**Background**

A maker of spacecraft panels and antennas hires test time abroad and loses weeks on every campaign. It wants its own large thermal vacuum test chamber, in which a whole panel is outgassed, cycled between cold space and sunlight, and leak tested. One chamber a year is to be built.

**Goals**

- Take an article 3.3 m wide, 3.3 m high and 6.5 m long, of up to 1500 kg, and its fixture.
- The hall crane loads it from above, so the whole article must come clear of the chamber's mouth.
- Pressure below 2 x 10^-4 Pa, empty and cold.
- The walls that the article sees stay at -160 °C or colder for runs of 40 days.
- Radiant heating of at least 1400 W/m2 on the article's upper face, at any height on its support.
- Bake-out of the empty chamber at 90 °C.
- At least seven free ISO-K320 ports for the user's own equipment.

**Constraints**

- Free floor in front of the mouth: 11 m. Clear height of the hall: 12 m.
- The largest piece comes in through a gate 5.6 m wide and 6.2 m high.
- Dry mass of the whole plant: at most 90 t.
- The hall supplies 400 V three-phase with neutral at 160 A, air at 6 bar, cooling water at 20 °C, nitrogen gas, and liquid nitrogen at 1.5 bar. A vent line leads outdoors.
- Nobody may be caught by moving parts, and no nitrogen may be let out in the hall.
- Price aim, installed: 5 million euros.

## Design

**A box that must hold off the air**

The article is square in section, so I start with the shell's shape. A round shell carries vacuum best. But a circle round 3.3 x 3.3 m is 4.67 m across. Cold walls and their gap make that about 4.9 m, a sealing flange 5.5 m, and the closing gear 5.95 m. The gate is 5.6 m wide. A box 4000 wide, 4500 high and 8100 long inside, with its corners cut by 450, measures 5020 x 5520 over the clamp brackets and goes through.

Flat walls bend. One atmosphere on the door's opening is 17.6 m2 x 0.101 MPa = 1.8 MN. Stainless 304L yields near 200 MPa, and I keep plates under 137. A plain side wall, clamped over its 3600 flat, needs 3600 x √(0.101 / (2 x 137)) = 69 mm. That makes the tube alone 71 t, and two plain end walls add about 18 t, so the 90 t are gone before there is a carriage or a pump.

So the wall is 15 thick and ribbed. Four box hoops stand at a pitch of 2050, with six plain ribs between them and one in front, and the widest clear strip is 595. Its bending stress is 0.101 x 595² / (2 x 15²) = 80 MPa. Twelve lengthwise box ribs have their webs slotted into the rings and welded at every crossing. The ribs also set the ports: 600 between plain ribs lets a 324 nozzle through the wall without cutting one. Only the two large pump nozzles part ribs, two each.

Door and rear wall share one design: a 20 thick plate with three upright and three level box ribs. The largest clear panel is 1125 x 1360, and as a clamped plate it sees 0.385 x 0.101 x 1125² / 20² = 123 MPa. That is the highest stress I find by hand in the vacuum walls. But in a bake at 100 °C 304L yields near 147, and 147 / 123 leaves a factor of 1.2, where I keep about 1.5 cold. Thicker end plates or closer ribs have to be worked out before release.

**Getting door and article out within 11 m**

A hinged door would put its weight, some 11 t by estimate, on a lever of 2.3 m, and the article would still need a trolley. I let one carriage on rails take out the door and tow the table behind it.

A carriage standing wholly in front of the door would start 870 out and be 3500 long. The door's cold skirt covers the deck as far as 140 behind the seal plane, where the crane can't reach, so the article needs 6640 of travel. With buffers and stops such a carriage ends 11.4 m from the mouth, which is too far. Instead the end carriages reach back beside the shell. The axles stand 1800 before the seal plane and 1200 behind it, and the door's trunnions, at 350 before it, lie between them. Travel can then be 7300, and the rail channels end 9.8 m out.

The table's far end rolls on tracks inside the chamber and is still on them at full travel. Each beam is a 150 x 250 x 6 hollow section spanning 7760. Half of a 2000 kg load bends it by 5 x 10 000 x 7760³ / (384 x 200 000 x 40.3 x 10^6) = 7.5 mm.

Two gear motors of 1500 N m on wheels of 400 give 2 x 1500 / 0.2 = 15 kN before losses. The left wheels guide, with 4 of play on the rail head. The right ones have 20 and take up errors of gauge.

**Making two flanges meet**

The flanges are 4580 x 5080, and rails alone won't bring them parallel. The upper frame turns on a king pin by ±0.45°, moved by one oil cylinder. Two more tilt the door on its trunnions. At 160 bar the slewing cylinder pulls 86 kN on 2.41 m, or 208 kN m. Stop tubes inside the cylinders hold the door even without oil.

Two FKM cords of 16 lie in grooves 13 deep, so they are squeezed by 3, or 19%, when metal meets metal. Sixteen air clamps start this. Each cylinder of 125 bore gives 7.4 kN, which the lever turns into 7.4 x 100 / 167 = 4.4 kN at the flange. They don't have to finish the squeeze: with the travel brakes lifted and the cylinders floating, the vacuum draws the door home. The gap between the cords is pumped.

**Forty days of cold**

A pumped nitrogen loop would need cryogenic pumps that run 40 days without a stop, and a spare set. That costs money and adds the likeliest failure. I raise a separator beside the chamber and let gravity do it. Its middle is at 7650 and the bottom headers at 914, so 6.7 m of liquid push with about 53 kPa. The liquid boils in the shrouds and rises back. The top of the plant is at 10.7 m.

The shrouds are square stainless tubes brazed to 1.5 copper sheet, black toward the article. The widest clear gap between tubes is 372, on the end shrouds. With 460 W/m2 on the sheet, its middle is warmer by 460 x 0.186² / (2 x 400 x 0.0015) = 13 K. A stainless sheet, at about a thirtieth of the conductivity, would be useless. The lining is fast at the rear and slides on PTFE, with slots that allow 4 mm a metre. The door's shroud has its own branch with two bayonet couplings, which part as the door leaves.

**Heat within 160 A**

Nine quartz lamps of 4 kW hang under the roof. By estimate they give 1400 W/m2 down to 1.0 m below them, but only 460 on the bare deck. Reaching 1400 there would take 36 x 1400 / 460 = 110 kW, which is the whole supply. I keep 36 kW and ask for a fixture that lifts low articles toward the lamps. This is why the table is sized for 2000 kg.

**Making one a year**

At this number no die, mould or casting pays. Nearly everything is plate cut by laser or plasma, bent on a brake and welded, or sawn tube. The price aim keeps stainless mostly to what sees vacuum or nitrogen, or is welded to such parts. The carriage's frames are S355, the separator's stand mostly S235. The flange segments are milled with stock left on the seal face, and each whole ring is faced after the last weld. Trunnion seats are bored in line on the welded door for the same reason.

I buy the pumps (two cryopumps, three turbopumps, two roughing sets), valves, cylinders, gear motors, lamps, bearings, safety scanners and switchgear.

**Order of assembly**

The shell is welded, machined and leak tested, then set on one fast foot and three sliding ones. The body and rear shrouds are welded as one bare frame outside, tested, clad and slid in. Tracks and lamps follow. The lower frame gets its wheels, the upper frame goes over the king pin, then come door, cylinders and table, and all of it runs in on the rails. Pumps, separator, pipes and cables come last.

**Check against the brief**

- Article space: met. 3680 from deck to reflectors, 3652 between the shrouds at deck height, deck 7780 long, 2000 kg.
- Clear of the mouth: met, with 7300 of travel for 6640.
- Pressure: to be tested.
- Cold walls for 40 days: missed. The end sheets stay near -180 °C by the sum above. But the copper screen before the pumping slots is brazed only along its two edges, 630 from its middle, and there the same flux would warm it by some 150 K. The skirt round the door's shroud has a like weakness at its free edge, and some 1.2 m2 of warm wall stays in sight, by estimate. The screen needs nitrogen tubes as close as the end shrouds', the skirt one at its free edge, and the warm wall cold covers; the loss of pumping speed has to be worked out.
- 1400 W/m2 at any height: missed. It holds only within 1.0 m of the lamps, and toward their middle: past the ends of the 2.3 m lamps less than half of their 36 / (2.3 x 7.65) = 2.05 kW/m2 can arrive, and the article is 3.3 m wide. Further lamps along both sides must cover the width, at a power to be worked out. Will the buyer accept a lifting fixture for the height?
- Bake at 90 °C: missed. At 10 W/m2K, 164 m2 of bare shell and door lose 10 x 164 x 70 = 115 kW, while the lamps give 36, with the gas heater locked out. Shell and door need lagging before the test. The design is for 100 °C, when the farthest foot slides about 9 of its 30.
- Free ports: met, eight. They open behind the cold lining, so they suit cables and hoses, and the roughing manifold leaves only 0.44 m in front of four of them.
- Floor and height: met, 9.8 m and 10.7 m. Gate: met, 5.02 x 5.52 m.
- Mass: 75 t estimated. A sum piece by piece comes nearer 82 t. To be weighed.
- Supply: to be worked out. The loads on the cabinet add up to 91 kW, or 146 A at a power factor of 0.9. But the cryopumps also need helium compressors, which stand apart and aren't in this sum. So the controller locks the gas heater out while the lamps burn. Alone, that leaves 73 kW, or 117 A, and 43 A for them and the side lamps. By estimate the compressors take 14 kW and the side lamps at least 36 x (3.3 - 2.3) / 2.3 = 16 kW, together 48 A. So one roughing set also rests meanwhile, behind an inlet valve that its spring shuts, which frees 24 A. That makes 117 - 24 + 48 = 141 A, but both draws have to be worked out. The hall's nitrogen gas goes through a heater and warms the shrouds after a run. Its liquid must climb to the separator's inlet at 8.0 m, which takes 8.0 x 807 x 9.81 = 63 kPa. The 1.5 bar do that as gauge pressure, but not as absolute, which leaves only some 50 kPa. Which of the two does the buyer mean?
- Safety: missed for the nitrogen, to be tested for the moving parts. Scanners watch the closing gap, five stop buttons cut the drives, and in normal running nitrogen leaves by the vent line, but for the little gas left in the door's shroud as it uncouples. The relief valve on the return line would also blow into the hall, so a pipe of its own leads from it to beside the vent line's end. It doesn't join that line, where one plug of ice would shut both. But the hall has only one line outdoors, so that demand is missed until this pipe has a second. Dry air must also flush the warmed door shroud into the vent line before it uncouples. An oxygen monitor shuts the nitrogen valves. Should a shroud leak into the closed chamber, the boiling nitrogen would push the door off its seals at about 16 x 4.4 / 17.6 = 4 kPa and reach the hall, so the chamber needs a relief valve piped outdoors.
- Price: not costed. Cut plate, the structural steel carriage and gravity circulation serve it.

The weakest points are the heat flux on the deck, the screen before the pumping slots, and the stresses at the ribs' crossings. The stresses I have only by estimate, and they need strain gauges at the first pump-down.

Open points, not yet in the model that follows:

- Holding up release: the relief pipe's way outdoors, the chamber's own relief valve, stiffer end walls, air flush, cold screen, skirt and covers, lagging, side lamps.

design.py (build123d, millimetres) builds the pieces and their assembly, and ends with product, the parts list, where each made piece names the folder of its shop programs. Its other words: bodies: what moves as one, the first standing still; joins: how the copies of a body hold; joints: a tree, each at 0 in the pose drawn; stops: copies that meet at the end of a range; loops: pins that close a linkage; couples: gears, screws, belts and cables; followers: pushed along until they touch; cables: drawn only; order: each copy with the way it comes from, and how far; show: about six seconds of the product at work; stands: false if it is held, hung or bolted down; mounted: what a wall, door or bench holds; carries: the load of its use; yearly: how many are made in a year; spec: the ratings, loads, sizes and flows of such a product; drives: what moves each axis; tools: tool points with their payload. Part 1 of 10:

FILE: design.py
"""Large thermal vacuum test chamber, 4000 x 4500 x 8100 inside, with its door and table on a rail carriage."""

import math
from collections import defaultdict, namedtuple
from contextlib import contextmanager
from itertools import accumulate

from build123d import *


# ---- Section. y = 0 is the seal plane; offsets count outward from the inside wall
AXIS_Z = 3050
HALF_W, HALF_H, LENGTH, CORNER = 2000, 2250, 8100, 450
FLAT_W, FLAT_H = HALF_W - CORNER, HALF_H - CORNER
MITRE = math.tan(math.radians(22.5))
WALL, WALL_R, END_T = 15, 30, 20
SEAM = 1420  # the long seams, above and below the axis, midway between the ports and the stringers
FIT = 0.4  # play of slots and holes that are welded up
BUSH_PRESS, BUSH_PLAY = 0.1, 0.2  # a bush closes in by about its press, which leaves 0.1 to run on
FLANGE_W, FLANGE_T, FLANGE_STUB = 290, 60, 100
FLANGE_STOCK = (4, 4, 10)  # the segments are milled from plate of 80; the seal face keeps its stock until the whole ring is faced, after the last weld
CORD_D, CORD_AT, GROOVE_W, GROOVE_DEEP, GROOVE_R = 16, (70, 150), 22, 13, 100  # dovetails of 76 degrees, 19% squeeze
GROOVE_MOUTH = GROOVE_W - 2 * GROOVE_DEEP / math.tan(math.radians(76))
GAP_AT, GAP_W, GAP_DEEP, GAP_PORT = 110, 10, 4, 800  # pumped channel between the cords
SEAT_SWITCH, SEAT_SWITCH_SUNK, SEAT_SWITCH_WELL = (230, -800), 1, (60, 22)  # tells the clamps that the door is home
COURSES = 3
COURSE_L = (LENGTH - FLANGE_T) / COURSES

# ---- Door and rear wall, in depth from the seal plane
PAN_DEEP, RIB_FACE = 390, 870
PAN_FACE = PAN_DEEP + END_T
RIB_W, RIB_WEB, RIB_CAP, RIB_INSET, CAP_R = 245, 12, 15, 5, 30
RIB_X, RIB_Z = 1360, 1595
LEVEL_BEVEL, UPRIGHT_BEVEL = 170, 190
STITCH, SCALLOP_W, SCALLOP_H = 100, 50, 18  # the webs are welded to the plate between scallops
FEED_X, FEED_Z = 350, 2136  # nitrogen goes in below and out above
DOOR_PORT = (-1725, -1175)
EYE_R, EYE_HOLE, EYE_T, EYE_RISE = 50, 45, 40, 360
NAMEPLATE = (350, 165, 3)

# ---- Shell stiffeners: box hoops and stringers like the door's ribs, and two plain ribs in each field between the hoops
FIRST_HOOP, HOOP_PITCH, HOOPS, BAY_PITCH, FRONT_RIB_Y = 1200, 2050, 4, 600, 550
HOOP_Y = [FIRST_HOOP + HOOP_PITCH * k for k in range(HOOPS)]
FIELD_Y = [y + HOOP_PITCH // 2 for y in HOOP_Y[:-1]]
BAY_Y = [y + k * BAY_PITCH for y in FIELD_Y for k in (-1, 0, 1)]
PLAIN_RIB_Y = [FRONT_RIB_Y] + [y + s * BAY_PITCH // 2 for y in FIELD_Y for s in (-1, 1)]
STRINGER_OUT = FLANGE_W - RIB_CAP
HOOP_OUT = STRINGER_OUT - RIB_CAP  # the hoops' caps run through under the stringers' caps
# With every crossing welded, full vacuum draws the side walls in 4.5 and the door 4.2; hoops and ribs carry 90 MPa, and buckle at 18 times the load
HOOP_WEB, PLAIN_RIB_T, RING_T, LAP, CAP_SEAM = 20, 25, 20, 120, 300
WEB_AT, HOOP_WEB_AT = ((RIB_W - t) / 2 - RIB_INSET for t in (RIB_WEB, HOOP_WEB))
LIFT_X, LIFT_D = 480, 120
RING_Y = LENGTH - PAN_DEEP + FLANGE_T  # back of the end ring
STRINGER_L = RING_Y - RING_T - FLANGE_T
FOOT_W, FOOT_WALL, FOOT_PLATE, FOOT_PLATE_T, FOOT_Y = 220, 10, 400, 25, (HOOP_Y[0], HOOP_Y[-1])
FOOT_SOLE, FOOT_SHOE_D, FOOT_PAD_Z, FOOT_SHOE_Z = 480, 320, 30, 60  # the slide bearings under three feet, which move up to 8.6 in a bake at 100 C

# ---- Ports: ISO 1609 flanges, bolted or held by claws; DN900 is the valve maker's own
Port = namedtuple("Port", "size od t bore tube pcd n screw hole web")
DN160 = Port("dn160", 225, 16, 153, 160, 200, 8, 10, 11, 3.9)  # ISO-F160
DN320 = Port("dn320", 425, 20, 318, 324, 395, 12, 12, 14, 5.6)  # ISO-F320
DN900 = Port("dn900", 1030, 20, 900, 940, 990, 16, 16, 17.5, 5.6)
K200 = Port("dn200", 240, 12, 213, 219, 260, 4, 10, None, 3.9)  # ISO-K200
K320 = DN320._replace(od=370, t=17, n=8, hole=None)  # ISO-K320
PORT_OUT, LAND, RECESS = 380, 8, 4.5  # a nozzle ends one land behind its flange's face
TAP_DEEP = {10: 18, 12: 18, 16: 24}  # in the faces of valves and pumps
CLAW_GROOVE, CLAW_DEEP = (15, 5), 2  # under the outside diameter
PUMP_Z, PORT_LOW, PORT_HIGH = 3850, 1850, 2550
CRYO_Y, TURBO_Y = FIELD_Y[1:], BAY_Y[:3]
ROUGH_Y, POWER_Y = BAY_Y[4], BAY_Y[5]
SIDE_PORTS = [(y, PORT_LOW) for y in BAY_Y if y != ROUGH_Y] + [(ROUGH_Y + s * BAY_PITCH, PORT_HIGH) for s in (1, -1)]
SENSOR_PORT, VIEW_PORT, VIEW_D, GLASS_D, GLASS_Z = SIDE_PORTS[0], SIDE_PORTS[-1], 200, 230, (12, 32)
GAUGE_Y, GAUGE_Z, GAUGE_OUT, KF_TUBE, KF_SPIGOT, KF_WEB = BAY_Y[:2], PORT_HIGH, 120, 44.5, 41, 3.9
PLUG_D, PLUG_CIRCLE, PLUGS = 70, 190, 4
Gate = namedtuple("Gate", "port face stroke")
GATE160, GATE320, GATE900 = Gate(DN160, 70, 170), Gate(DN320, 120, 340), Gate(DN900, 220, 940)

# ---- Door clamps, as (outward from the flange's edge, y)
CLAMP_X, CLAMP_Z = (-1020, -340, 340, 1020), (-1200, -400, 400, 1200)
CLAMP_PIVOT, CLAMP_TAIL, CLAMP_ANCHOR = (90, -20), (190, -90), (190, 950)
CLAMP_PAD, CLAMP_NOSE, CLAMP_SWING = -77, -145, 70
SPINE_TOP, BRACKET_HEEL = 60, 220
LEVER_T, CHEEK_T, CHEEK_GAP, CLAMP_PIN = 40, 18, 41, 20
FORK_ROOT, FORK_R, LEVER_WEB, LEVER_WEB_END = 10, 12, (-95, -70), 150  # a web ties the lever's cheeks
CLAMP_SPAN = CLAMP_ANCHOR[1] - CLAMP_TAIL[1]

# ---- Shrouds, lamps and table
TUBE_D, TUBE_WALL, TUBE_PITCH, SHEET_T = 28, 3, 325, 1.5  # square tube, which lies flat on the sheet
SHROUD_W, SHROUD_H, SHROUD_R = 1900, FEED_Z + TUBE_D / 2, 700
SHROUD_Y, PANELS, PANEL_TUBES, PANEL_GAP = 100, 4, 6, 10
PANEL_L = PANEL_TUBES * TUBE_PITCH
PANEL_Y = [SHROUD_Y + PANEL_L * k for k in range(PANELS)]
TUBE_Y = [SHROUD_Y + TUBE_PITCH * (k + 0.5) for k in range(PANELS * PANEL_TUBES)]
CORE_D, CORE_WALL = 60.3, 3
LONG_HEADER, HEADER_X, HEADER_W, HEADER_HALF, SHROUD_TIE_T = 50, 750, 80, 1480, 20
HEADER_SINK = (LONG_HEADER - TUBE_D) / 2  # the long headers lie on the sheet, like the tubes
LONG_TUBE_X = [k * HEADER_X / 5 for k in (-3, -1, 1, 3)]  # they cool floor and roof between the long headers
TUBE_SEAT, HEADER_SEAT, TUBE_BORE, CORE_BORE = HEADER_X + LONG_HEADER / 2, HEADER_W / 2, 21, CORE_D - 2 * CORE_WALL
END_SHROUD = SHROUD_Y + PANELS * PANEL_L + HEADER_SEAT + PAN_DEEP - LENGTH  # depth of the end shroud's tubes in the pan
END_PITCH = 400
END_TUBE_X = [END_PITCH * (k - 3.5) for k in range(8)]
SHRINK, PTFE_SHRINK = 0.004, 0.022  # the room that slots give either way, as a share of the distance from the fixed point
LUG_W, LUG_T, END_POST_D, GUIDE_D = 120, 12, 40, 18  # an end shroud is held by lugs between its tubes, and its sheet carries nothing
END_POST, END_GUIDE = (100, 400), (END_PITCH, FEED_Z - HEADER_SEAT - LUG_W / 2)  # it hangs near its middle, and is guided at its headers
GUIDED = {"Door": [(-1, -1), (1, -1)], "Rear": [(1, -1), (1, 1)]}  # the rear guides stand beside the feeds: each takes a bellows' 2.4 kN, the lower one also 2.5 kN of drag
HEM_W, HEM_H, HEM_CUT, HEM_LAP = SHROUD_W + 25, FEED_Z + HEADER_SEAT, 360, 35  # the end shrouds' skirts lap over the lining, by 12 at the door when it is cold
SLOT_H, SLOT_W, SCREEN_SLOT, SCREEN_RISE = 1100, 130, 90, 32  # pumping slots, and the cold screen before them
SLIDE_D, SLIDE_L, SLIDE_HEAD, SLIDE_PLAY = 16, 30, 24, 0.5  # the shoulder screws under which the long bars slide
BEARER_W, BEARER_T, CARRIER_W, CARRIER_T, SLIP_T = 80, 50, 60, 40, 5
BOSS_D, BOSS_VENT, POST_D, POST_FOOT, POST_HOLE = 85, 5, 40, 60, (50, 110)  # the vent lets the air out from under the stud
BOSS_H = HALF_H - SHROUD_H - SHEET_T - SLIP_T - BEARER_T
HANGER_L = HALF_H - BOSS_H - FEED_Z + TUBE_D / 2 - SLIDE_PLAY
POST_AT, HANGER_AT = (TUBE_PITCH, 5 * TUBE_PITCH), 3 * TUBE_PITCH  # along each panel
POST_Y, HANGER_Y = [y + POST_AT[0] for y in PANEL_Y] + [PANEL_Y[-1] + POST_AT[1]], [y + HANGER_AT for y in PANEL_Y]
TRACK_X, TRACK_Y, TRACK_W, TRACK_T, TRACK_Z = 1100, (120, 7850), 120, 60, 1070  # 85 MPa under the laden table's roller
TRACK_GROOVE, ROLLER_RIB = (30, 12), (16, 10)  # wide, deep: a rib on each roller keeps it on its track
TRACK_GRIP, CARRIER_GRIP = SLIDE_L - SLIDE_PLAY, SLIDE_L - SLIDE_PLAY - SLIP_T
CARRIER_Z = AXIS_Z + FEED_Z - TUBE_D / 2 - SLIP_T - CARRIER_T
LAMP_ROWS, LAMP_PITCH, LAMP_L, LAMP_TUBE, LAMP_DROP = 9, 850, 2300, (34, 14), 42  # about 1400 W/m2, even from 0.8 m below them
LAMP_Y = [PANEL_Y[PANELS // 2] + LAMP_PITCH * (k - LAMP_ROWS // 2) for k in range(LAMP_ROWS)]
REFLECTOR_T, CLIP_SHOULDER = 2, (10, 2.3)
BEAM_W, BEAM_H, BEAM_WALL, BEAM_Y, BEAM_Z = 150, 250, 6, (-200, 7800), 1225
TABLE_PIN_Y, ROLLER_Y, ROLLER_D, ROLLER_BORE = -110, 7650, 160, 50
HITCH_PLAY, HITCH_SLOT = 1.5, 25  # the left pin tows the table and the right one slides, so the door slews without it
ROLLER_WINDOW, WINDOW_R = (ROLLER_D + 20, 110), 10
ROLLER_Z = TRACK_Z + ROLLER_D / 2
DECK_W, DECK_Y, DECK_T, DECK_HOLES = 500, (10, 7790), 6, range(130, 7790, 260)
TIE_Y, TIE_W = (1300, 4300, 7450), 120

# ---- Rails and lower frame
TRAVEL, OVERRUN = 7300, 40  # the drive stops at the first; the buffers stand the second further on
GAUGE_X, RAIL_W, RAIL_H, SOLE_W, SOLE_T = 2380, 70, 80, 240, 10
BAY_Z = SOLE_T + RAIL_H  # rail heads, the edges of their channels, and the loading bay's screed
WHEEL_D, WHEEL_RIM, WHEEL_W, HUB_W = 400, 450, 130, 160
GUIDE_TREAD, FLOATING_TREAD, FORK_PLAY = RAIL_W + 4, RAIL_W + 20, 15  # the left rail leads the door to its couplings; the right wheels take up the errors of gauge
FLANK, WHEEL_WINDOW = 4.5, 380  # the flanges open by 10 degrees, and clear the frame by 15
AXLE_Z = BAY_Z + WHEEL_D / 2
TRUCK_Y, WHEELBASE, TRUCK_HALF, TRUCK_BELLY, TRUCK_W = -300, 3000, 1750, 1240, 400
PLATE_T, WEB_T, TRUCK_INSET = 20, 12, 30
LOWER_Z, NOSE_Z, NOSE_T = (165, 635), 435, 30
GIRDER_Y = (-1500, -1130)
LOWER_INSET, LOWER_PITCH = 40, 437
LOWER_HALF, LOWER_H = GAUGE_X - TRUCK_W / 2, LOWER_Z[1] - LOWER_Z[0] - 2 * PLATE_T
AXLE_D, STUB_D, SLIP_FIT = 100, 60, 0.04
Key = namedtuple("Key", "w h length in_shaft in_hub")
WHEEL_KEY, DRIVE_KEY, KEYWAY_R = Key(28, 16, 125, 10, 6.5), Key(18, 11, 100, 7, 4.4), 0.5  # DIN 6885
LIP_D, LIP_OD, LIP_W, LIP_AT = 95, 120, 12, 94  # rotary shaft seal DIN 3760
BEARING_D, BEARING_OD, BEARING_W, BEARING_AT = 80, 140, 33, 110  # spherical roller bearing 22216
HOUSING_AT, HOUSING_W, HOUSING_D, HOUSING_BOLTS, COVER_PCD = 89, 96, 260, 340, 195
HOUSING_FOOT, HOUSING_EAR, REGISTER, BEARING_RELIEF = 410, 45, 3, 126  # the foot sits in a register that is milled after welding
HOUSING_OUT = HOUSING_AT + HOUSING_W
ADAPTER_L, ADAPTER_D, DRIVE_FLANGE, DRIVE_PCD = 85, 240, 350, 300
STUB_KEY_AT = HOUSING_OUT + ADAPTER_L + 70
PAD_L, PAD_W, PAD_T, SHOE_D = 810, 320, 57, 200
LINER_D, LINER_T, LINER_SUNK, LINER_AT = 150, 5, 2.5, 150  # 3.1 MPa under a trunnion; the shoe covers it over the whole slew
PAD_X, PAD_Y = GAUGE_X + TRUCK_W / 2 - PAD_L / 2, GIRDER_Y[0] + PAD_W / 2
KING_Y, KING_D, KING_BUSH, KING_BUSH_L, KING_SLEEVE, KING_GREASE = -1305, 120, 140, 90, 200, 40
KING_PLAY, KING_GREASE_DEEP = 0.4, 400  # one short bush centres the frame, and leaves it free to settle on its four pads
NIPPLE_D, NIPPLE_PITCH, NIPPLE_DEEP = 10, 1, 8  # DIN 71412
CHAIN_X, CHAIN_W, CHAIN_H, CHAIN_R, TRAY_T = 2830, 145, 62, 200, 6
CHAIN_INSIDE, CHAIN_DIVIDER, CHAIN_ROOM = (125, 45), 3, 2  # each cable has a lane of its own
CHAIN_CABLES = {"travel sensor": 8, "left drive": 14, "left brake": 10, "right drive": 14, "right brake": 10, "oil unit": 11, "oil signals": 14, "light curtain": 6}
CHAIN_FLOOR, TROUGH_HALF, TROUGH_SIDE, SUPPORT_AT = BAY_Z + TRAY_T, CHAIN_W / 2 + 10, 50, 400  # the support begins beyond the fixed end
CHAIN_BOLTS, CHAIN_END_T = [(x, -25, 0) for x in (-50, 50)], 4  # beyond either end
CHAIN_FIXED_Y, CHAIN_RUN = TRUCK_Y - TRAVEL / 2, TRAVEL / 2 + 150
BUFFER_L, BUFFER_Z = 80, 535
SLING_D = 40  # holes by which wheels and end stops are lifted
STOP_Y = TRUCK_Y - TRUCK_HALF - WEB_T - TRAVEL - OVERRUN - BUFFER_L
RAIL_L, SOLE_TAIL, ANCHOR_D, STOP_H, STOP_T, STOP_TOP = 10960, 320, 22, 570, 80, 180  # each rail is one length
CURTAIN_Y, CURTAIN_Z = -1970, (225, 1285)
CURTAIN_X, MIRROR_Y = GAUGE_X + TRUCK_W / 2 + 20, STOP_Y - 75  # the mirror stands at the end stop
SENSOR_X, SENSOR_Y, SENSOR_Z, SENSOR_GAP, FLAG_L = GAUGE_X + TRUCK_W / 2 + 40, TRUCK_Y + 600, 140, 5, 450
CREEP, LIMIT_AT = 380, (65, OVERRUN / 2)  # from the rear switch to the front one, and to the final limit
SCANNER, SCANNER_SCREWS, STATION_SCREWS, STATION_Z = (110, 80, 70), 150, 100, 1285  # a scanner's side, base and head
RANGER_Y, RANGER = 1750, (70, 120, 90)  # the distance sensor behind the right rail's end

# ---- Upper frame and door mounting
UPPER_Z, UPPER_HALF, UPPER_INSET, UPPER_PITCH = (785, 1200), 2175, 60, 493
UPPER_H = UPPER_Z[1] - UPPER_Z[0] - 2 * PLATE_T
ARM_X, ARM_Y, ARM_STEP = (2330, 2560), (-640, 350), -130
TRUNNION_Y, TRUNNION_Z, TRUNNION_D, TRUNNION_PLATE_T = -350, 1335, 100, 40
PEDESTAL_X, PEDESTAL_W, PEDESTAL_BOLTS = 2350, 196, (100, 420)
SWIVEL_OD, SWIVEL_BALL, SWIVEL_W, SWIVEL_OUTER_W, SWIVEL_AT, SWIVEL_RELIEF = 150, 130, 70, 55, 45, 136  # spherical plain bearing GE 100
TRUNNION_FLOAT = 10  # either way, in the right bearing: baked at 100 C the door grows by 6
Clip = namedtuple("Clip", "groove t back lug hole gap")
STUD_CLIP, JOURNAL_CLIP, BORE_CLIP, CLIP_PLAY = Clip(57, 2, 5.8, 7.4, 2.5, 6), Clip(96.5, 3, 9, 9.6, 3.5, 10), Clip(155, 4, 12, 12, 4, 18), 0.15  # DIN 471 and 472
PIN_D, EYE_W, FORK_GAP, FORK_DEEP, TRANSDUCER_AT = 40, 45, 50, 70, 95
TILT_X, TILT_FOOT, TILT_HEAD = 2170, (-1200, 1410), (-670, 2825)
SLEW_X, SLEW_Z, SLEW_Y, SLEW_POST_Z = -2410, 1090, (-1650, -740), 1025
STUD_D, STUD_FOOT, POST_TOP_T, CROSS_WEB_T = 60, 100, 30, 25  # the cylinder's 126 kN at the relief setting bends the stud with 137 MPa
TILT_RANGE, SLEW_RANGE, OIL_BORE, PISTON_L = (-1.1, 0.55), (-0.45, 0.45), 100, 60  # the pistons meet their stop tubes there
STRUT_X, STRUT_W, STRUT_DEEP, STRUT_FOOT, STRUT_HEAD, STRUT_GAP = 1470, 200, 80, (-1445, 1200), (-940, 3000), 22
SHELF_Z, SHELF_Y, SHELF_W, TANK = 1150, -1795, 400, (370, 270, 380)
TANK_Y, TANK_BOLTS, OIL_MOTOR_X, OIL_BLOCK_X = -1645, (320, 200), 50, -120
DUCT_W, DUCT_Y, DUCT_Z, DUCT_X = 50, -1620, 880, (-1670, 2605)
DUCT_STAYS, DUCT_STAY_T = [k * UPPER_PITCH - 55 for k in (-2, 0, 2, 4)], 6
MAST_X, MAST_Y, MAST_Z, MAST_D = 85, -1815, 1620, 32

# ---- Nitrogen and vacuum lines
JACKET_D, JACKET_WALL, PIPE_Y, PIPE_END = 160, 3, -1000, -100
UPPER_PIPE = [(FEED_X, -PAN_DEEP, AXIS_Z + FEED_Z), (FEED_X, PIPE_Y, AXIS_Z + FEED_Z), (-240, PIPE_Y, 4595), (-2430, PIPE_Y, 4595), (-2430, PIPE_END, 4595)]
LOWER_PIPE = [(FEED_X, -PAN_DEEP, AXIS_Z - FEED_Z), (FEED_X, PIPE_Y, AXIS_Z - FEED_Z), (-290, PIPE_Y, 1545), (-1830, PIPE_Y, 1545), (-2050, -1330, 1545), (-2525, -1330, 1545), (-2525, PIPE_END, 1545)]
UPPER_TAP_X, LOWER_TAP_X, TAP_D = -1440, -1740, 42.4  # the jackets' pump-out valves
SLEEVE_D, SLEEVE_WALL, SLEEVE_X = 170, 5, (-1030, -1210)
SADDLE_H, SADDLE_FOOT = 120, 80  # a stay behind each sleeve
LINE_D, LINE_WALL, LINE_R, LINE_SEAT = 114.3, 4, 230, 30
BRANCH_D, BRANCH_R = 88.9, 200
SOCKET_Y, HOSE_D, HOSE_L, COLLAR_L, FEED_BELLOWS_L, REDUCER_L = (0, 200), 112, 280, 25, 200, 40
HOSE_END, FEED_END = SOCKET_Y[1] + HOSE_L + COLLAR_L, LENGTH + END_T + FEED_BELLOWS_L + REDUCER_L
RETURN_X, RETURN_Z, INLET_Z, VENT_Z = -1750, 5700, 8000, 10650
RETURN_VALVE_X, SUPPLY_VALVE_X, VALVE_L, RELIEF_X, BYPASS_X, VENT_END_X = -4750, -5100, 350, -4200, -4480, -2700
DOOR_LINE_Y, LINE_STAY_Y, STAY_T, SPRING_STAND_X = (1110, 1810), PLAIN_RIB_Y[2::3], 10, -900
DOOR_VALVE_L = 310
RELIEF_OUT, RELIEF_D, RELIEF_R, BESIDE_VENT = (80, 234), 48.3, 120, 250  # the relief valve's outlet, counted from the return line's axis, and its pipe
TOWER_X, TOWER_Y, TOWER_Z, TOWER_HALF, LEG_AT, LEG_W, FLOOR_T = -6200, 9000, 5500, 1300, 1100, 150, 10
FILL_X, FILL_Y, FILL_SEAM, DRAIN_X, DRAIN_Z, WARM_X = -5005, TOWER_Y + 500, 3200, -4100, 250, -3400
DRAIN_Y, DUMP_X, DUMP_Y, DUMP_Z, DUMP_SEAM, DUMP_NECK = TOWER_Y + 750, TOWER_X + 800, TOWER_Y + 1195, 800, 6800, 300  # the drain's vaporiser lies under the stand
DRAIN_TAIL, DRAIN_HOSE_D, DRAIN_HOSE_R, HOSE_STUB, FERRULE_D, FERRULE_L = 280, 63, 400, 40, 68, 25
WARM_LEG, WARM_STUB = 1500, 300
FIN_PITCH, FIN_D, FIN_L, HAIRPINS = 220, 200, 1750, 6
CORE_R, CORE_SEAT, BESIDE_FILL, SHUT_OFF_L, HEATER_NECK, HEATER_INLET, HEATER_HEAD, RELIEF_BAR = 150, 45, 52, 300, 260, 1000, 1570, 3
Drum = namedtuple("Drum", "d t half knuckle")
OUTER, INNER, VESSEL_Z, VESSEL_LEG = Drum(1500, 6, 1300, 230), Drum(1250, 5, 1150, 70), 7650, 100
CROWN_R, CONE_RIM, CONE_FLAT, CONE_SLOPE = 1200, 60, 240, math.radians(25)  # the jacket's heads are dished, the inner ones conical
NECK_L, NECK_SUNK, TAPPING_D, TAPPING_AT, FEED_BELLOWS_D, NECK_RING_T = 500, 10, 10, 460, 193.7, 10
SKIRT_D, SKIRT_T, BAFFLE, BAFFLE_T, PUMP_OUT_Z, LEVEL_Z = 500, 2, (400, 250, 700), 4, 6900, 6550
TOP_Z, TOP_T, TOP_HALF, TOP_TURN, TOP_SKIRT_D, TOP_SKIRT_T, TOP_POST_T = 9400, 8, 600, -15, 1000, 4, 15
RAILING_D, RAILING_H, RAILING_R, RAILING_AT, RAILING_L, STAND_BEAM = 40, 1100, 120, 1260, 2380, 100
LADDER_W, LADDER_GAP, LADDER_AT, STILE = 500, 750, OUTER.d / 2 + 150, (20, 60)
CAGE_D, CAGE_AT, CAGE_FOOT, CAGE_HOOPS, CAGE_BAR = 700, 380, 2300, 5, (50, 6)  # ISO 14122-4
TOE_H, KNEE_H, BAND_T, BAND_R = 100, 50, 6, 60  # toe plates and knee rail, ISO 14122-3
WICKET_PIVOT, WICKET_BAR, WICKET_Z = (-LADDER_W / 2, 65), 30, (RAILING_H / 2, RAILING_H)  # the ladders' gates
STAND_BEAM_Z = [TOWER_Z - FLOOR_T - LEG_W / 2 - 2700 * k for k in range(2)]
PUMP_X, PUMP_Y, PUMP_INLET, MANIFOLD_D = -2900, (2500, 6000), 1100, 160
SERVICE_Z, SERVICE_AT = 150, [280 + 70 * k for k in range(6)]  # couplings for the hall's cooling water and helium compressors
COUPLING_L, HELIUM_PITCH, COLD_HEAD = 45, 100, 760
TURBO_SIDE, TURBO_WATER, ROUGH_WATER = 165, (220, 290), [(x, 550, 400) for x in (-150, 150)]  # hose nipples
FORE_D, FORE_X, FORE_Y, DROP_Y, FORE_TAP = 88.9, PUMP_X, (1000, 6500), 3300, TAP_D
FORE_TAP_Y = (1100, *TURBO_Y, *CRYO_Y, 5000)  # the first pumps the gap between the door's cords, the last takes a leak detector
PIRANI_THREAD, PIRANI_CAP = 13.16, 12  # G 1/4
CABINET_Y, CABINET_Z, CABINET, CABINET_T, UPRIGHT_W, UPRIGHT_T = 3200, 900, (1200, 1200, 300), 2, 40, 20
CABINET_BOLTS = [(x, y, 0) for x in (-500, 500) for y in (60, 1140)]
GLAND_DEEP, SMALL_LINE, DOOR_LIP = 155, 16, 12
SMALL_GLANDS, LARGE_GLANDS = [(32 * k, z) for k in range(-16, 17) for z in (88, 120, 152)], [(70 * k, 205) for k in range(-7, 8)]  # the entry plate's places; spare ones stay blind
MAINS_D, MAINS_CORE = 44, 15  # 5 x 70 mm2: three phases, neutral and earth
Circuit = namedtuple("Circuit", "cores share")  # share: the cores that 10 mm of the strip take, in double-deck (4) or triple-deck (6) terminals of 5 mm
CIRCUITS = {
    "earth": Circuit(2, 1), "left drive": Circuit(4, 4), "left brake": Circuit(3, 4), "right drive": Circuit(4, 4), "right brake": Circuit(3, 4),
    "oil unit": Circuit(4, 4), "front roughing set": Circuit(4, 1), "turbopumps": Circuit(9, 3), "cold heads": Circuit(8, 4),
    "oil signals": Circuit(24, 6), "light curtain": Circuit(8, 6), "travel sensor": Circuit(8, 6), "guards": Circuit(48, 6), "pump signals": Circuit(40, 6),
    "inputs": Circuit(42, 6), "rear roughing set": Circuit(4, 1), "heater": Circuit(4, 1), "outputs": Circuit(18, 6), "lamps": Circuit(19, 4),
}
POLES = {name: math.ceil(c.cores / c.share) for name, c in CIRCUITS.items()}
POLE_OF = dict(zip(POLES, accumulate(POLES.values(), initial=0)))  # each circuit has its own group of terminals
CABINET_RIM, GASKET_W, GASKET_H, EARTH_AT = 25, 16, 14, 120
HMI_CUT, HMI_AT, STOP_AT, ISOLATOR_AT, LOCK_AT = (310, 221), (0, 800), (0, 550), (410, 550), (550, 650)
OXYGEN_CUT, OXYGEN_AT = (92, 92), (-300, 800)
PANEL_W, PANEL_SPAN, PANEL_FACE, PANEL_T = 1100, (100, 1100), 25, 3
ROWS, DIN_L, DIN_W, DIN_H = (260, ISOLATOR_AT[1], 780, 1000), 1040, 35, 7.5
ENTRY_CUT, VENT_CUT, VENT_AT = (1060, 170), 125, {-1: 260, 1: 1020}
SHAFT_W, SHAFT_IN, HANDLE_HUB = 8, 15, 30  # the isolator's square shaft, and how far it enters the handle

# ---- Cable trays
Tray = namedtuple("Tray", "start end w up", defaults=(150, (0, 0, 1)))
TRAY_H, TRAY_SHEET, RIB_OUT, CROSS_Y = 60, 2, HALF_W + FLANGE_W, HOOP_Y[1]
CROSS_TRAY = Tray((2250, CROSS_Y, 0), (-2200, CROSS_Y, 0), 400)
RISER_TRAY = Tray((-RIB_OUT, CROSS_Y, 150), (-RIB_OUT, CROSS_Y, AXIS_Z), CROSS_TRAY.w, (-1, 0, 0))
WALL_TRAY = Tray(*[(-RIB_OUT - 75, y, AXIS_Z) for y in (1150, 7050)])
REAR_TRAY = Tray(*[(2460, y, 0) for y in (3800, 8450)])
TOWER_TRAY = Tray(*[(x, 8650, 0) for x in (2250, -5200)])
FEED_TRAY = Tray(*[(CHAIN_X + 200, y, 0) for y in (2650, CHAIN_FIXED_Y + 450)])

STAINLESS, STEEL, MILD, GALVANISED, BRONZE = "stainless steel 304L", "structural steel S355", "mild steel S235", "galvanised steel DX51D", "bronze CuSn12"
GREY, YELLOW, BLUE, WHITE, BLACK = "#b4b4b0 paint", "#e0c22a paint", "#24407e paint", "#e6e6e4 paint", "black paint"
BRIGHT, DARK, ZINC_PAINT = "stainless", "dark grey paint", "#a4a8aa paint"
X, Y, Z = Vector(1, 0, 0), Vector(0, 1, 0), Vector(0, 0, 1)
ORIGIN, SIDES = (0, 0, 0), (-1, 1)
STANDING = (Align.CENTER, Align.CENTER, Align.MIN)
PITCH = {5: 0.8, 6: 1, 8: 1.25, 10: 1.5, 12: 1.75, PIRANI_THREAD: 1.337, 16: 2, 20: 2.5, 30: 1.5, 32: 1.5, 60: 1.5}


# ======== The list of pieces: make_side_plate() is the piece "Side plate"

PIECES = {}


def listed(entry):
    def note(make):
        folder = make.__name__.removeprefix("make_")
        PIECES[folder.replace("_", " ").capitalize()] = entry if "bought" in entry else {"folder": folder, **entry}
        return make

    return note


def made(material, finish, **more):
    return listed({"material": material, "finish": finish, **more})


def bought(name, material=None, finish=None, grams=None, **more):
    return listed({k: v for k, v in {"bought": name, "material": material, "finish": finish, "grams": grams, **more}.items() if v})


def threads(d, starts, way, deep, male=False):
    return [{"male": male, "d": d, "pitch": PITCH[d], "from": Vector(p), "to": Vector(p) + way * deep} for p in starts]


# ======== Outlines and features that many pieces share


def at(origin, z=Z, x=None):
    """The place of a piece whose own z and x point these ways."""
    z = Vector(z).normalized()
    return Location(Plane(origin, x_dir=x or (X if abs(z.X) < 1e-9 else Y if abs(z.Y) < 1e-9 else Z), z_dir=z))


def circle(d, n, z=0):
    """n places on a bolt circle, straddling the axes."""
    return [(d / 2 * math.cos(math.pi * (2 * k + 1) / n), d / 2 * math.sin(math.pi * (2 * k + 1) / n), z) for k in range(n)]


def grid(w, h, z=0):
    return [(a * w / 2, b * h / 2, z) for a in SIDES for b in SIDES]


def rect(x0, x1, y0, y1, *r):
    return [(x0, y0, *r), (x1, y0, *r), (x1, y1, *r), (x0, y1, *r)]


def centred(w, h, x=0, y=0, *r):
    return rect(x - w / 2, x + w / 2, y - h / 2, y + h / 2, *r)


def both_sides(half):
    return half + [(-x, *rest) for x, *rest in half[::-1]]


def arch(offset, foot=SEAM):
    """The upper part of the chamber's section, from right to left."""
    return both_sides([(HALF_W + offset, foot), (HALF_W + offset, FLAT_H + offset * MITRE), (FLAT_W + offset * MITRE, HALF_H + offset)])


def rounded(path, r):
    return [path[0], *[(*p, r) for p in path[1:-1]], path[-1]]


def folded(path, t, r):
    """The section of a sheet whose inside follows a path that turns left."""
    normals = [(Vector(b) - Vector(a)).normalized().cross(Z) for a, b in zip(path, path[1:])]
    outer = [Vector(p) + (m + n) * (t / (1 + m.dot(n))) for p, m, n in zip(path, normals[:1] + normals, normals + normals[-1:])]
    return rounded([(p.X, p.Y) for p in outer], r + t) + rounded(path, r)[::-1]


def outline(points, cuts=(), holes=()):
    """A sketch through corners (x, y), (x, y, radius) or (x, y, -chamfer), less cut-outs and holes (x, y, d)."""
    with BuildSketch() as sketch:
        Polygon(*[p[:2] for p in points], align=None)
        for x, y, r in (p for p in points if len(p) == 3):
            (fillet if r > 0 else chamfer)(sketch.vertices().sort_by_distance((x, y, 0))[0], abs(r))
        if cuts:
            add([outline(cut) for cut in cuts], mode=Mode.SUBTRACT)
        for d in {h[2] for h in holes}:
            with Locations(*[h[:2] for h in holes if h[2] == d]):
                Circle(d / 2, mode=Mode.SUBTRACT)
    return sketch.sketch


def sized(places, d):
    return [(p[0], p[1], d) for p in places]


def pad(points, z0, z1, cuts=(), holes=(), mode=Mode.ADD):
    extrude(Pos(0, 0, z0) * outline(points, cuts, holes), amount=z1 - z0, dir=Z, mode=mode)


def turn(profile, mode=Mode.ADD):
    """Revolves corners (diameter, z) about z."""
    revolve(Plane.XZ * outline([(d / 2, *rest) for d, *rest in profile]), Axis.Z, mode=mode)


def boss(starts, way, d, length, mode=Mode.ADD):
    with Locations(*[at(p, way) for p in starts]):
        Cylinder(d / 2, length, align=STANDING, mode=mode)


def drill(starts, way, d, deep):
    boss(starts, way, d, deep, Mode.SUBTRACT)


def tap(starts, way, d, deep):
    """Blind threads, drilled three pitches deeper."""
    drill(starts, way, d, deep)
    drill(starts, way, round(d - PITCH[d], 1), deep + 3 * PITCH[d])


def grease_way(start, way, deep):
    drill([start], way, NIPPLE_D, NIPPLE_DEEP)
    drill([start], way, NIPPLE_D - NIPPLE_PITCH, deep)


def plate(points, t, cuts=(), holes=()):
    with BuildPart() as piece:
        pad(points, 0, t, cuts, holes)
    return piece.part


def turned(profile, holes=(), d=0):
    with BuildPart() as piece:
        turn(profile)
        if holes:
            drill(holes, Z, d, max(p[1] for p in profile))
    return piece.part


def branch_hole(d):
    """The next stock drill."""
    return math.ceil(2 * d) / 2


def tube(d, wall, length, taps=()):
    """A tube along z; taps (z, way, d) are holes for branches."""
    with BuildPart() as piece:
        turn(rect(d - 2 * wall, d, 0, length))
        for z, way, size in taps:
            drill([(0, 0, z)], way, branch_hole(size), d)
    return piece.part


def box_section(w, h, wall):
    return outline(centred(w, h, 0, 0, 2 * wall), [centred(w - 2 * wall, h - 2 * wall, 0, 0, wall)])


def box_tube(w, h, wall, length):
    with BuildPart() as piece:
        extrude(box_section(w, h, wall), amount=length, dir=Z)
    return piece.part


def led_along(face, points, r):
    """The straights and bends that a section makes along a route."""
    ways = [(b - a).normalized() for a, b in zip(points, points[1:])]
    here, lengths = points[0], []
    for corner, way, onward in zip(points[1:], ways, ways[1:] + ways[-1:]):
        angle = way.get_angle(onward)
        lead = r * math.tan(math.radians(angle / 2))
        feed = corner - way * lead - here
        lengths.append(Solid.extrude(face, feed))
        face, here = face.translate(feed), corner + onward * lead
        if angle > 1:
            normal = way.cross(onward).normalized()
            axis = Axis(corner - way * lead + normal.cross(way) * r, normal)
            lengths.append(Solid.revolve(face, angle, axis))
            face = face.rotate(axis, angle)
    return lengths


Pipe = namedtuple("Pipe", "route d wall r taps square", defaults=((), False))


def bent_tube(route, d, wall, r, taps=(), square=False):
    """A tube bent along a route, with its origin at the start; taps (point, way, d) are holes for branches."""
    start = Vector(route[0])
    points = [Vector(p) - start for p in route]
    with BuildSketch(Plane(at(ORIGIN, points[1]))) as ring:
        for size, mode in ((d, Mode.ADD), (d - 2 * wall, Mode.SUBTRACT)):
            Rectangle(size, size, mode=mode) if square else Circle(size / 2, mode=mode)
    with BuildPart() as piece:
        add(led_along(ring.sketch.face(), points, r))
        for point, way, size in taps:
            drill([Vector(point) - start], way, branch_hole(size), d)
    return piece.part


def leg_place(route, k):
    return at(route[k], Vector(route[k + 1]) - Vector(route[k]))


def mitred_tube(route, k, d, wall):
    """Leg k of a mitred pipe, along z."""
    points = [Plane(leg_place(route, k)).to_local_coords(Vector(p)) for p in route]
    ways = [(b - a).normalized() for a, b in zip(points, points[1:])]
    with BuildPart() as piece:
        turn(rect(d - 2 * wall, d, -d, points[k + 1].Z + d))
        split(bisect_by=Plane(points[k], z_dir=Z + ways[max(k - 1, 0)]), keep=Keep.TOP)
        split(bisect_by=Plane(points[k + 1], z_dir=Z + ways[min(k + 1, len(ways) - 1)]), keep=Keep.BOTTOM)
    return piece.part


# ======== Standard fasteners

HEXAGON = {6: (10, 4), 8: (13, 5.3), 10: (16, 6.4), 12: (18, 7.5), 16: (24, 10), 20: (30, 12.5)}  # across flats, head


def hexagon(flats, high):
    corners = flats / math.cos(math.pi / 6)
    pad([(corners / 2 * math.cos(k * math.pi / 3), corners / 2 * math.sin(k * math.pi / 3)) for k in range(6)], 0, high)
    turn([(flats, high), (2 * flats, high), (2 * flats, high - 0.3 * flats)], Mode.SUBTRACT)


def hex_bolt(d, length):
    with BuildPart() as bolt:
        hexagon(*HEXAGON[d])
        boss([ORIGIN], -Z, d, length)
    return bolt.part


def socket_head(d, high, key):
    boss([ORIGIN], Z, d, high)
    pad([p[:2] for p in circle(key / math.cos(math.pi / 6), 6)], 0.45 * high, high, mode=Mode.SUBTRACT)


def cap_screw(d, length, key):
    with BuildPart() as screw:
        socket_head(1.5 * d, d, key)
        boss([ORIGIN], -Z, d, length)
    return screw.part


def unit_screws(places, grip):
    """The M8 screws with which a bought unit comes."""
    boss(places, -Z, 8, 8)
    boss([(x, y, z + grip) for x, y, z in places], Z, 13, 8)


@bought("ISO4017 M6x10")
def make_bolt_m6x10():
    return hex_bolt(6, 10)


@bought("ISO4017 M10x30", "stainless steel A2", BRIGHT)
def make_bolt_m10x30():
    return hex_bolt(10, 30)


@bought("ISO4017 M12x20", "stainless steel A2", BRIGHT)
def make_bolt_m12x20():
    return hex_bolt(12, 20)


@bought("ISO4017 M12x25")
def make_bolt_m12x25():
    return hex_bolt(12, 25)


@bought("ISO4017 M12x40", "stainless steel A2", BRIGHT)
def make_bolt_m12x40():
    return hex_bolt(12, 40)


@bought("ISO4017 M16x40")
def make_bolt_m16x40():
    return hex_bolt(16, 40)


@bought("ISO4017 M16x45", "stainless steel A2", BRIGHT)
def make_bolt_m16x45():
    return hex_bolt(16, 45)


@bought("ISO4017 M20x70")
def make_bolt_m20x70():
    return hex_bolt(20, 70)


@bought("hexagon flange bolt DIN 6921 M12 x 30, MoS2 dry film", "stainless steel A2", BRIGHT, 52, threads=threads(12, [ORIGIN], -Z, 30, male=True))
def make_flange_bolt():
    with BuildPart() as bolt:
        hexagon(16, 11.5)
        turn([(0, -30), (12, -30), (12, 0), (26.6, 0), (26.6, 1.8), (15, 4), (0, 4)])
    return bolt.part


def shoulder_screw(d, length, head, key, thread):
    """Head and thread are (diameter, length)."""
    with BuildPart() as screw:
        socket_head(*head, key)
        boss([ORIGIN], -Z, d - 0.06, length)
        boss([(0, 0, -length)], -Z, *thread)
    return screw.part


@bought("shoulder screw ISO 7379 16 x 30, M12, MoS2 dry film", "stainless steel A2", BRIGHT, 95, threads=threads(12, [(0, 0, -SLIDE_L)], -Z, 18, male=True))
def make_slide_screw():
    return shoulder_screw(SLIDE_D, SLIDE_L, (SLIDE_HEAD, 11), 8, (12, 18))


@bought("ISO4762 M16x50")
def make_cap_screw_m16x50():
    return cap_screw(16, 50, 14)


@bought("grease nipple M10x1, DIN 71412 A, straight", "zinc steel", "zinc steel", 6.1, threads=[{"male": True, "d": NIPPLE_D, "pitch": NIPPLE_PITCH, "from": (0, 0, -5.5), "to": ORIGIN}])
def make_grease_nipple():
    with BuildPart() as nipple:
        turn([(0, -5.5), (NIPPLE_D, -5.5, -0.6), (NIPPLE_D, 0), (6, 0), (6, 3), (4.9, 4.4), (4.9, 5.8), (6.5, 6.8), (6.5, 7.9), (3.2, 10.5), (0, 10.5)])
        pad([p[:2] for p in circle(11 / math.cos(math.pi / 6), 6)], 0, 3)
        drill([(0, 0, -5.5)], Z, 2.5, 8.5)
    return nipple.part


@bought("shaft circlip DIN 471 40 x 1.75, groove 37.5 x 1.85", "spring steel", "blackened spring steel", 6, flexible=True)
def make_circlip():
    with BuildPart() as ring:
        boss([(0, 0.9, 0)], Z, 44.5, 1.75)
        pad(rect(-7.8, 7.8, -24.5, -15), 0, 1.75, holes=[(s * 5.3, -21.6, 2.5) for s in SIDES])
        drill([ORIGIN], Z, 37.5, 2)
        pad(rect(-2.8, 2.8, -30, 0), 0, 2, mode=Mode.SUBTRACT)
    return ring.part


def circlip(clip, side=1):
    """For a shaft, or for a bore (side = -1). It thins toward its two eyes."""
    groove, t, back, lug, hole, gap = clip
    x, r = gap / 2 + hole, groove / 2 + side * (lug - hole)
    eyes = [(s * x, -math.sqrt(r**2 - x**2)) for s in SIDES]
    circles = [((0, side * 0.2 * back, 0), groove + side * 1.6 * back), (ORIGIN, groove)]
    (outer, outer_d), (inner, inner_d) = circles[::side]
    with BuildPart() as ring:
        boss([outer], Z, outer_d, t)
        drill([inner], Z, inner_d, t)
        for x, y in eyes:
            pad(centred(2 * hole, lug + hole, x, y + side * (lug - hole) / 2, 1), 0, t)
        boss([ORIGIN], Z, groove, t, Mode.SUBTRACT if side > 0 else Mode.INTERSECT)
        pad(rect(-gap / 2, gap / 2, -groove, 0), 0, t, mode=Mode.SUBTRACT)
        drill(eyes, Z, hole, t)
    return ring.part


@bought("shaft circlip DIN 471 60 x 2, groove 57 x 2.15", "spring steel", "blackened spring steel", 13, flexible=True)
def make_stud_circlip():
    return circlip(STUD_CLIP)


@bought("shaft circlip DIN 471 100 x 3, groove 96.5 x 3.15", "spring steel", "blackened spring steel", 52)
def make_trunnion_circlip():
    return circlip(JOURNAL_CLIP)


@bought("bore circlip DIN 472 150 x 4, groove 155 x 4.15", "spring steel", "blackened spring steel", 120)
def make_pedestal_circlip():
    return circlip(BORE_CLIP, -1)


def clipped_end(d, z, clip):
    """The circlip groove and lead-in at a journal's end."""
    over = z + clip.t + CLIP_PLAY
    return [(d, z), (clip.groove, z), (clip.groove, over), (d, over), (d, z + 9), (d - 3, z + 12), (0, z + 12)]


def pin_end(z):
    """The circlip groove and lead-in of a pin of 40."""
    d = PIN_D - 0.1
    return [(d, z), (37.5, z), (37.5, z + 1.85), (d, z + 1.85), (d, z + 6), (d - 3, z + 9), (0, z + 9)]


def headed_pin(grip, seat):
    """The seat under its head is pressed into the first cheek."""
    return turned([(0, -8), (53, -8), (55, -7), (55, 0), (PIN_D + 0.06, 0), (PIN_D + 0.06, seat), (PIN_D - 0.1, seat + 0.5), *pin_end(grip + 0.5)])


@made("stainless steel 17-4PH", BRIGHT)
def make_table_pin():
    return headed_pin(BEAM_W, BEAM_WALL)


@made("stainless steel 17-4PH", BRIGHT)
def make_long_pin():
    return headed_pin(150, 20)


@made("stainless steel 17-4PH", BRIGHT)
def make_short_pin():
    return headed_pin(100, 20)


# ======== Shell


@made(STAINLESS, GREY, inside=BRIGHT)
def make_shell_trough():
    return plate(folded(arch(0), WALL, WALL_R), COURSE_L)


def side_wall(holes):
    return plate(rect(FLANGE_T, LENGTH, -SEAM, SEAM), WALL, holes=[(y, z - AXIS_Z, d + FIT) for y, z, d in holes])


@made(STAINLESS, GREY, inside=BRIGHT)
def make_pump_wall():
    pumps = [(y, PUMP_Z, DN900.tube) for y in CRYO_Y] + [(y, PUMP_Z, DN320.tube) for y in TURBO_Y]
    return side_wall(pumps + sized(SIDE_PORTS, DN320.tube) + [(ROUGH_Y, PORT_LOW, DN160.tube)])


@made(STAINLESS, GREY, inside=BRIGHT)
def make_gauge_wall():
    return side_wall([(y, GAUGE_Z, KF_SPIGOT) for y in GAUGE_Y] + [(POWER_Y, PORT_LOW, K200.tube)])


def corner_edge(offset, start=0):
    """A line round one cut corner of the section."""
    far, near = CORNER + FLANGE_STUB + offset, FLANGE_STUB + offset * MITRE
    return [(far, start), (far, near), (near, far), (start, far)]


FLANGE_CORNER = corner_edge(FLANGE_W) + rounded(corner_edge(0), WALL_R)[::-1]
GROOVES = [(o, GROOVE_W, GROOVE_MOUTH, GROOVE_DEEP) for o in CORD_AT] + [(GAP_AT, GAP_W, GAP_W, GAP_DEEP)]


def corner_groove(offset, floor, mouth):
    """Round the corners the grooves have plain walls, at the dovetails' mean width"""
    inner, outer = (rounded(corner_edge(o, -20), GROOVE_R + o) for o in (offset + s * round((floor + mouth) / 2) / 2 for s in SIDES))
    return outer + inner[::-1]


def flange_bar(half, grooves=(), port=False):
    with BuildPart() as bar:
        pad(rect(0, FLANGE_W, FLANGE_STUB - half, half - FLANGE_STUB), 0, FLANGE_T)
        for o, floor, mouth, deep in grooves:
            shape = Pos(o, 0, FLANGE_T) * (Plane.XZ * outline(both_sides([(floor / 2, -deep), (mouth / 2, 0)])))
            extrude(shape, amount=half, both=True, mode=Mode.SUBTRACT)
        if port:
            drill([(GAP_AT, GAP_PORT, 0)], Z, GAP_W - 1, FLANGE_T)
            drill([(*SEAT_SWITCH, 0)], Z, 30, FLANGE_T)
            drill([(*SEAT_SWITCH, 0)], Z, *SEAT_SWITCH_WELL)
    return bar.part


def flange_corner(grooves=()):
    with BuildPart() as corner:
        pad(FLANGE_CORNER, 0, FLANGE_T)
        for *sizes, deep in grooves:
            pad(corner_groove(*sizes), FLANGE_T - deep, FLANGE_T, mode=Mode.SUBTRACT)
    return corner.part


@made(STAINLESS, GREY, inside=BRIGHT)
def make_shell_flange_side():
    return flange_bar(FLAT_H, GROOVES, port=True)


@made(STAINLESS, GREY, inside=BRIGHT)
def make_shell_flange_head():
    return flange_bar(FLAT_W, GROOVES)


@made(STAINLESS, GREY, inside=BRIGHT)
def make_shell_flange_corner():
    return flange_corner(GROOVES)

CORNER_OUT = FLANGE_STUB + CORNER + FLANGE_W
CORNER_MIDDLE = (CORNER_OUT + FLANGE_STUB + FLANGE_W * MITRE) / 2
SLANT = Vector(1, 1).normalized()
STATION_HOLES = [AXIS_Z - STATION_Z - FLAT_H + FLANGE_STUB + s * STATION_SCREWS / 2 for s in SIDES]
SILL_HOLES = [
    ([Vector(CORNER_MIDDLE, CORNER_MIDDLE, FLANGE_T / 2) + SLANT.cross(Z) * s * SCANNER_SCREWS / 2 for s in SIDES], -SLANT),
    ([(CORNER_OUT, y, FLANGE_T / 2) for y in STATION_HOLES], -X),
    ([(x, CORNER_OUT, FLANGE_T / 2) for x in STATION_HOLES], -Y),
]


@made(STAINLESS, GREY, inside=BRIGHT, threads=[thread for starts, way in SILL_HOLES for thread in threads(8, starts, way, 14)])
def make_lower_flange_corner():
    """The edge of the shell flange's two lower corners is tapped for a scanner and a stop station"""
    with BuildPart() as corner:
        add(flange_corner(GROOVES))
        for starts, way in SILL_HOLES:
            tap(starts, way, 8, 14)
    return corner.part


def seal_cord(offset):
    upper = arch(offset)[1:-1]
    line = outline([(s * x, s * y, GROOVE_R + offset) for s in (1, -1) for x, y in upper]).wire()
    with BuildPart() as cord:
        with BuildSketch(Plane(line @ 0, z_dir=line % 0)):
            Circle(CORD_D / 2)
        sweep(path=line)
    return cord.part


@bought("O-ring cord 16, FKM, spliced to 16.4 m", "rubber FKM", "black rubber", 6100)
def make_inner_door_seal():
    return seal_cord(CORD_AT[0])


@bought("O-ring cord 16, FKM, spliced to 16.9 m", "rubber FKM", "black rubber", 6300)
def make_outer_door_seal():
    return seal_cord(CORD_AT[1])


def web_places(pitch):
    """The middles of the six webs of three box ribs."""
    return [k * pitch + s * WEB_AT for k in (-1, 0, 1) for s in SIDES]


def hoop_line(offset, left=0, right=0):
    """Half way round the section, with its feet at these heights."""
    return [(HALF_W + offset, right), *arch(offset)[1:-1], (-HALF_W - offset, left)]


def half_ring(offset, t, holes=(), **feet):
    """Rings and stringer webs are slotted half way into each other."""
    slots = [centred(RIB_WEB + FIT, 2 * (LAP + FIT), x, HALF_H + WALL + 2 * LAP) for x in web_places(RIB_X)]
    slots += [centred(2 * (LAP + FIT), RIB_WEB + FIT, s * (HALF_W + WALL + 2 * LAP), z) for s in SIDES for z in web_places(RIB_Z)]
    return plate(rounded(hoop_line(offset, **feet), CAP_R) + hoop_line(WALL, **feet)[::-1], t, slots, holes)


NOZZLE_LEAN = math.asin(BAY_PITCH / DN900.tube)  # a cryopump's nozzle parts two plain ribs, and meets them at this angle
PARTED_FOOT = {s: round(DN900.tube / 2 * math.cos(NOZZLE_LEAN)) - s * (PUMP_Z - AXIS_Z) for s in SIDES}


def parted_rib_blank(s):
    return half_ring(STRINGER_OUT, PLAIN_RIB_T, left=PARTED_FOOT[s] * (s < 0), right=PARTED_FOOT[s] * (s > 0))


def parted_rib(s):
    """Its leg on side s ends in a double bevel: one flank lies on the nozzle, the other takes the weld."""
    foot, half = PARTED_FOOT[s], PLAIN_RIB_T / 2
    with BuildPart() as rib:
        add(parted_rib_blank(s))
        for face in (0, PLAIN_RIB_T):
            bevel = outline([(foot, half), (foot + half * math.tan(NOZZLE_LEAN), face), (foot, face)])
            extrude(Plane.YZ * bevel, amount=RIB_OUT, dir=X * s, mode=Mode.SUBTRACT)
    return rib.part


@made(STAINLESS, GREY)
def make_hoop_web():
    return half_ring(HOOP_OUT, HOOP_WEB, [(s * LIFT_X, HALF_H + WALL + LAP, LIFT_D) for s in SIDES])


@made(STAINLESS, GREY)
def make_hoop_cap():
    return plate(folded(hoop_line(HOOP_OUT, CAP_SEAM, -CAP_SEAM), RIB_CAP, CAP_R), RIB_W)


@made(STAINLESS, GREY)
def make_plain_rib():
    return half_ring(STRINGER_OUT, PLAIN_RIB_T)


@made(STAINLESS, GREY)
def make_plain_rib_over_nozzle():
    return parted_rib(-1)


@made(STAINLESS, GREY)
def make_plain_rib_under_nozzle():
    return parted_rib(1)


@made(STAINLESS, GREY)
def make_end_ring_half():
    return plate(arch(FLANGE_W, 0) + arch(WALL, 0)[::-1], RING_T)


@made(STAINLESS, GREY)
def make_stringer_web():
    high = STRINGER_OUT - WALL
    rings = [(y + s * HOOP_WEB_AT, HOOP_WEB) for y in HOOP_Y for s in SIDES] + [(y, PLAIN_RIB_T) for y in PLAIN_RIB_Y]
    slots = [centred(t + FIT, 2 * (LAP + FIT), y - FLANGE_T) for y, t in rings]
    notches = [centred(RIB_W + FIT, 2 * RIB_CAP, y - FLANGE_T, high) for y in HOOP_Y]
    return plate(rect(0, STRINGER_L, 0, high), RIB_WEB, slots + notches)


@made(STAINLESS, GREY)
def make_stringer_cap():
    return plate(rect(0, STRINGER_L, -RIB_W / 2, RIB_W / 2), RIB_CAP)


def shell_foot(base):
    return box_tube(FOOT_W, FOOT_W, FOOT_WALL, AXIS_Z - HALF_H - FLANGE_W - base)


@made(STAINLESS, GREY)
def make_shell_foot():
    return shell_foot(FOOT_PLATE_T)


@made(STAINLESS, GREY)
def make_sliding_foot():
    return shell_foot(FOOT_SHOE_Z)


FOOT_BEARING = "guided slide bearing, polished stainless weld-on shoe on PTFE, 400 kN, 30 of travel either way"


@bought(FOOT_BEARING, STEEL, GREY, 50000)
def make_foot_bearing_sole():
    """Its guides run along x"""
    with BuildPart() as sole:
        pad(centred(FOOT_SOLE, FOOT_SOLE, 0, 0, 20), 0, FOOT_PLATE_T, holes=sized(grid(FOOT_SOLE - 90, FOOT_SOLE - 90), 28))  # for M24 anchors
        boss([ORIGIN], Z, FOOT_SHOE_D - 60, FOOT_PAD_Z)
        for s in SIDES:
            pad(centred(240, 40, 0, s * (FOOT_SHOE_D + 41) / 2), 0, FOOT_SHOE_Z - 5)
    return sole.part


@bought(FOOT_BEARING, STAINLESS, BRIGHT, 19000)
def make_foot_bearing_shoe():
    return turned(rect(0, FOOT_SHOE_D, FOOT_PAD_Z, FOOT_SHOE_Z))


@made(STEEL, GREY)
def make_base_plate():
    return plate(centred(FOOT_PLATE, FOOT_PLATE, 0, 0, 20), FOOT_PLATE_T, holes=sized(grid(310, 310) + [ORIGIN], 28))  # for M24 anchors


# ======== Door and rear wall. As on the shell, only the air side is painted: the vacuum side and the seal face stay bare and polished


@made(STAINLESS, GREY, inside=BRIGHT)
def make_door_flange_side():
    return flange_bar(FLAT_H)
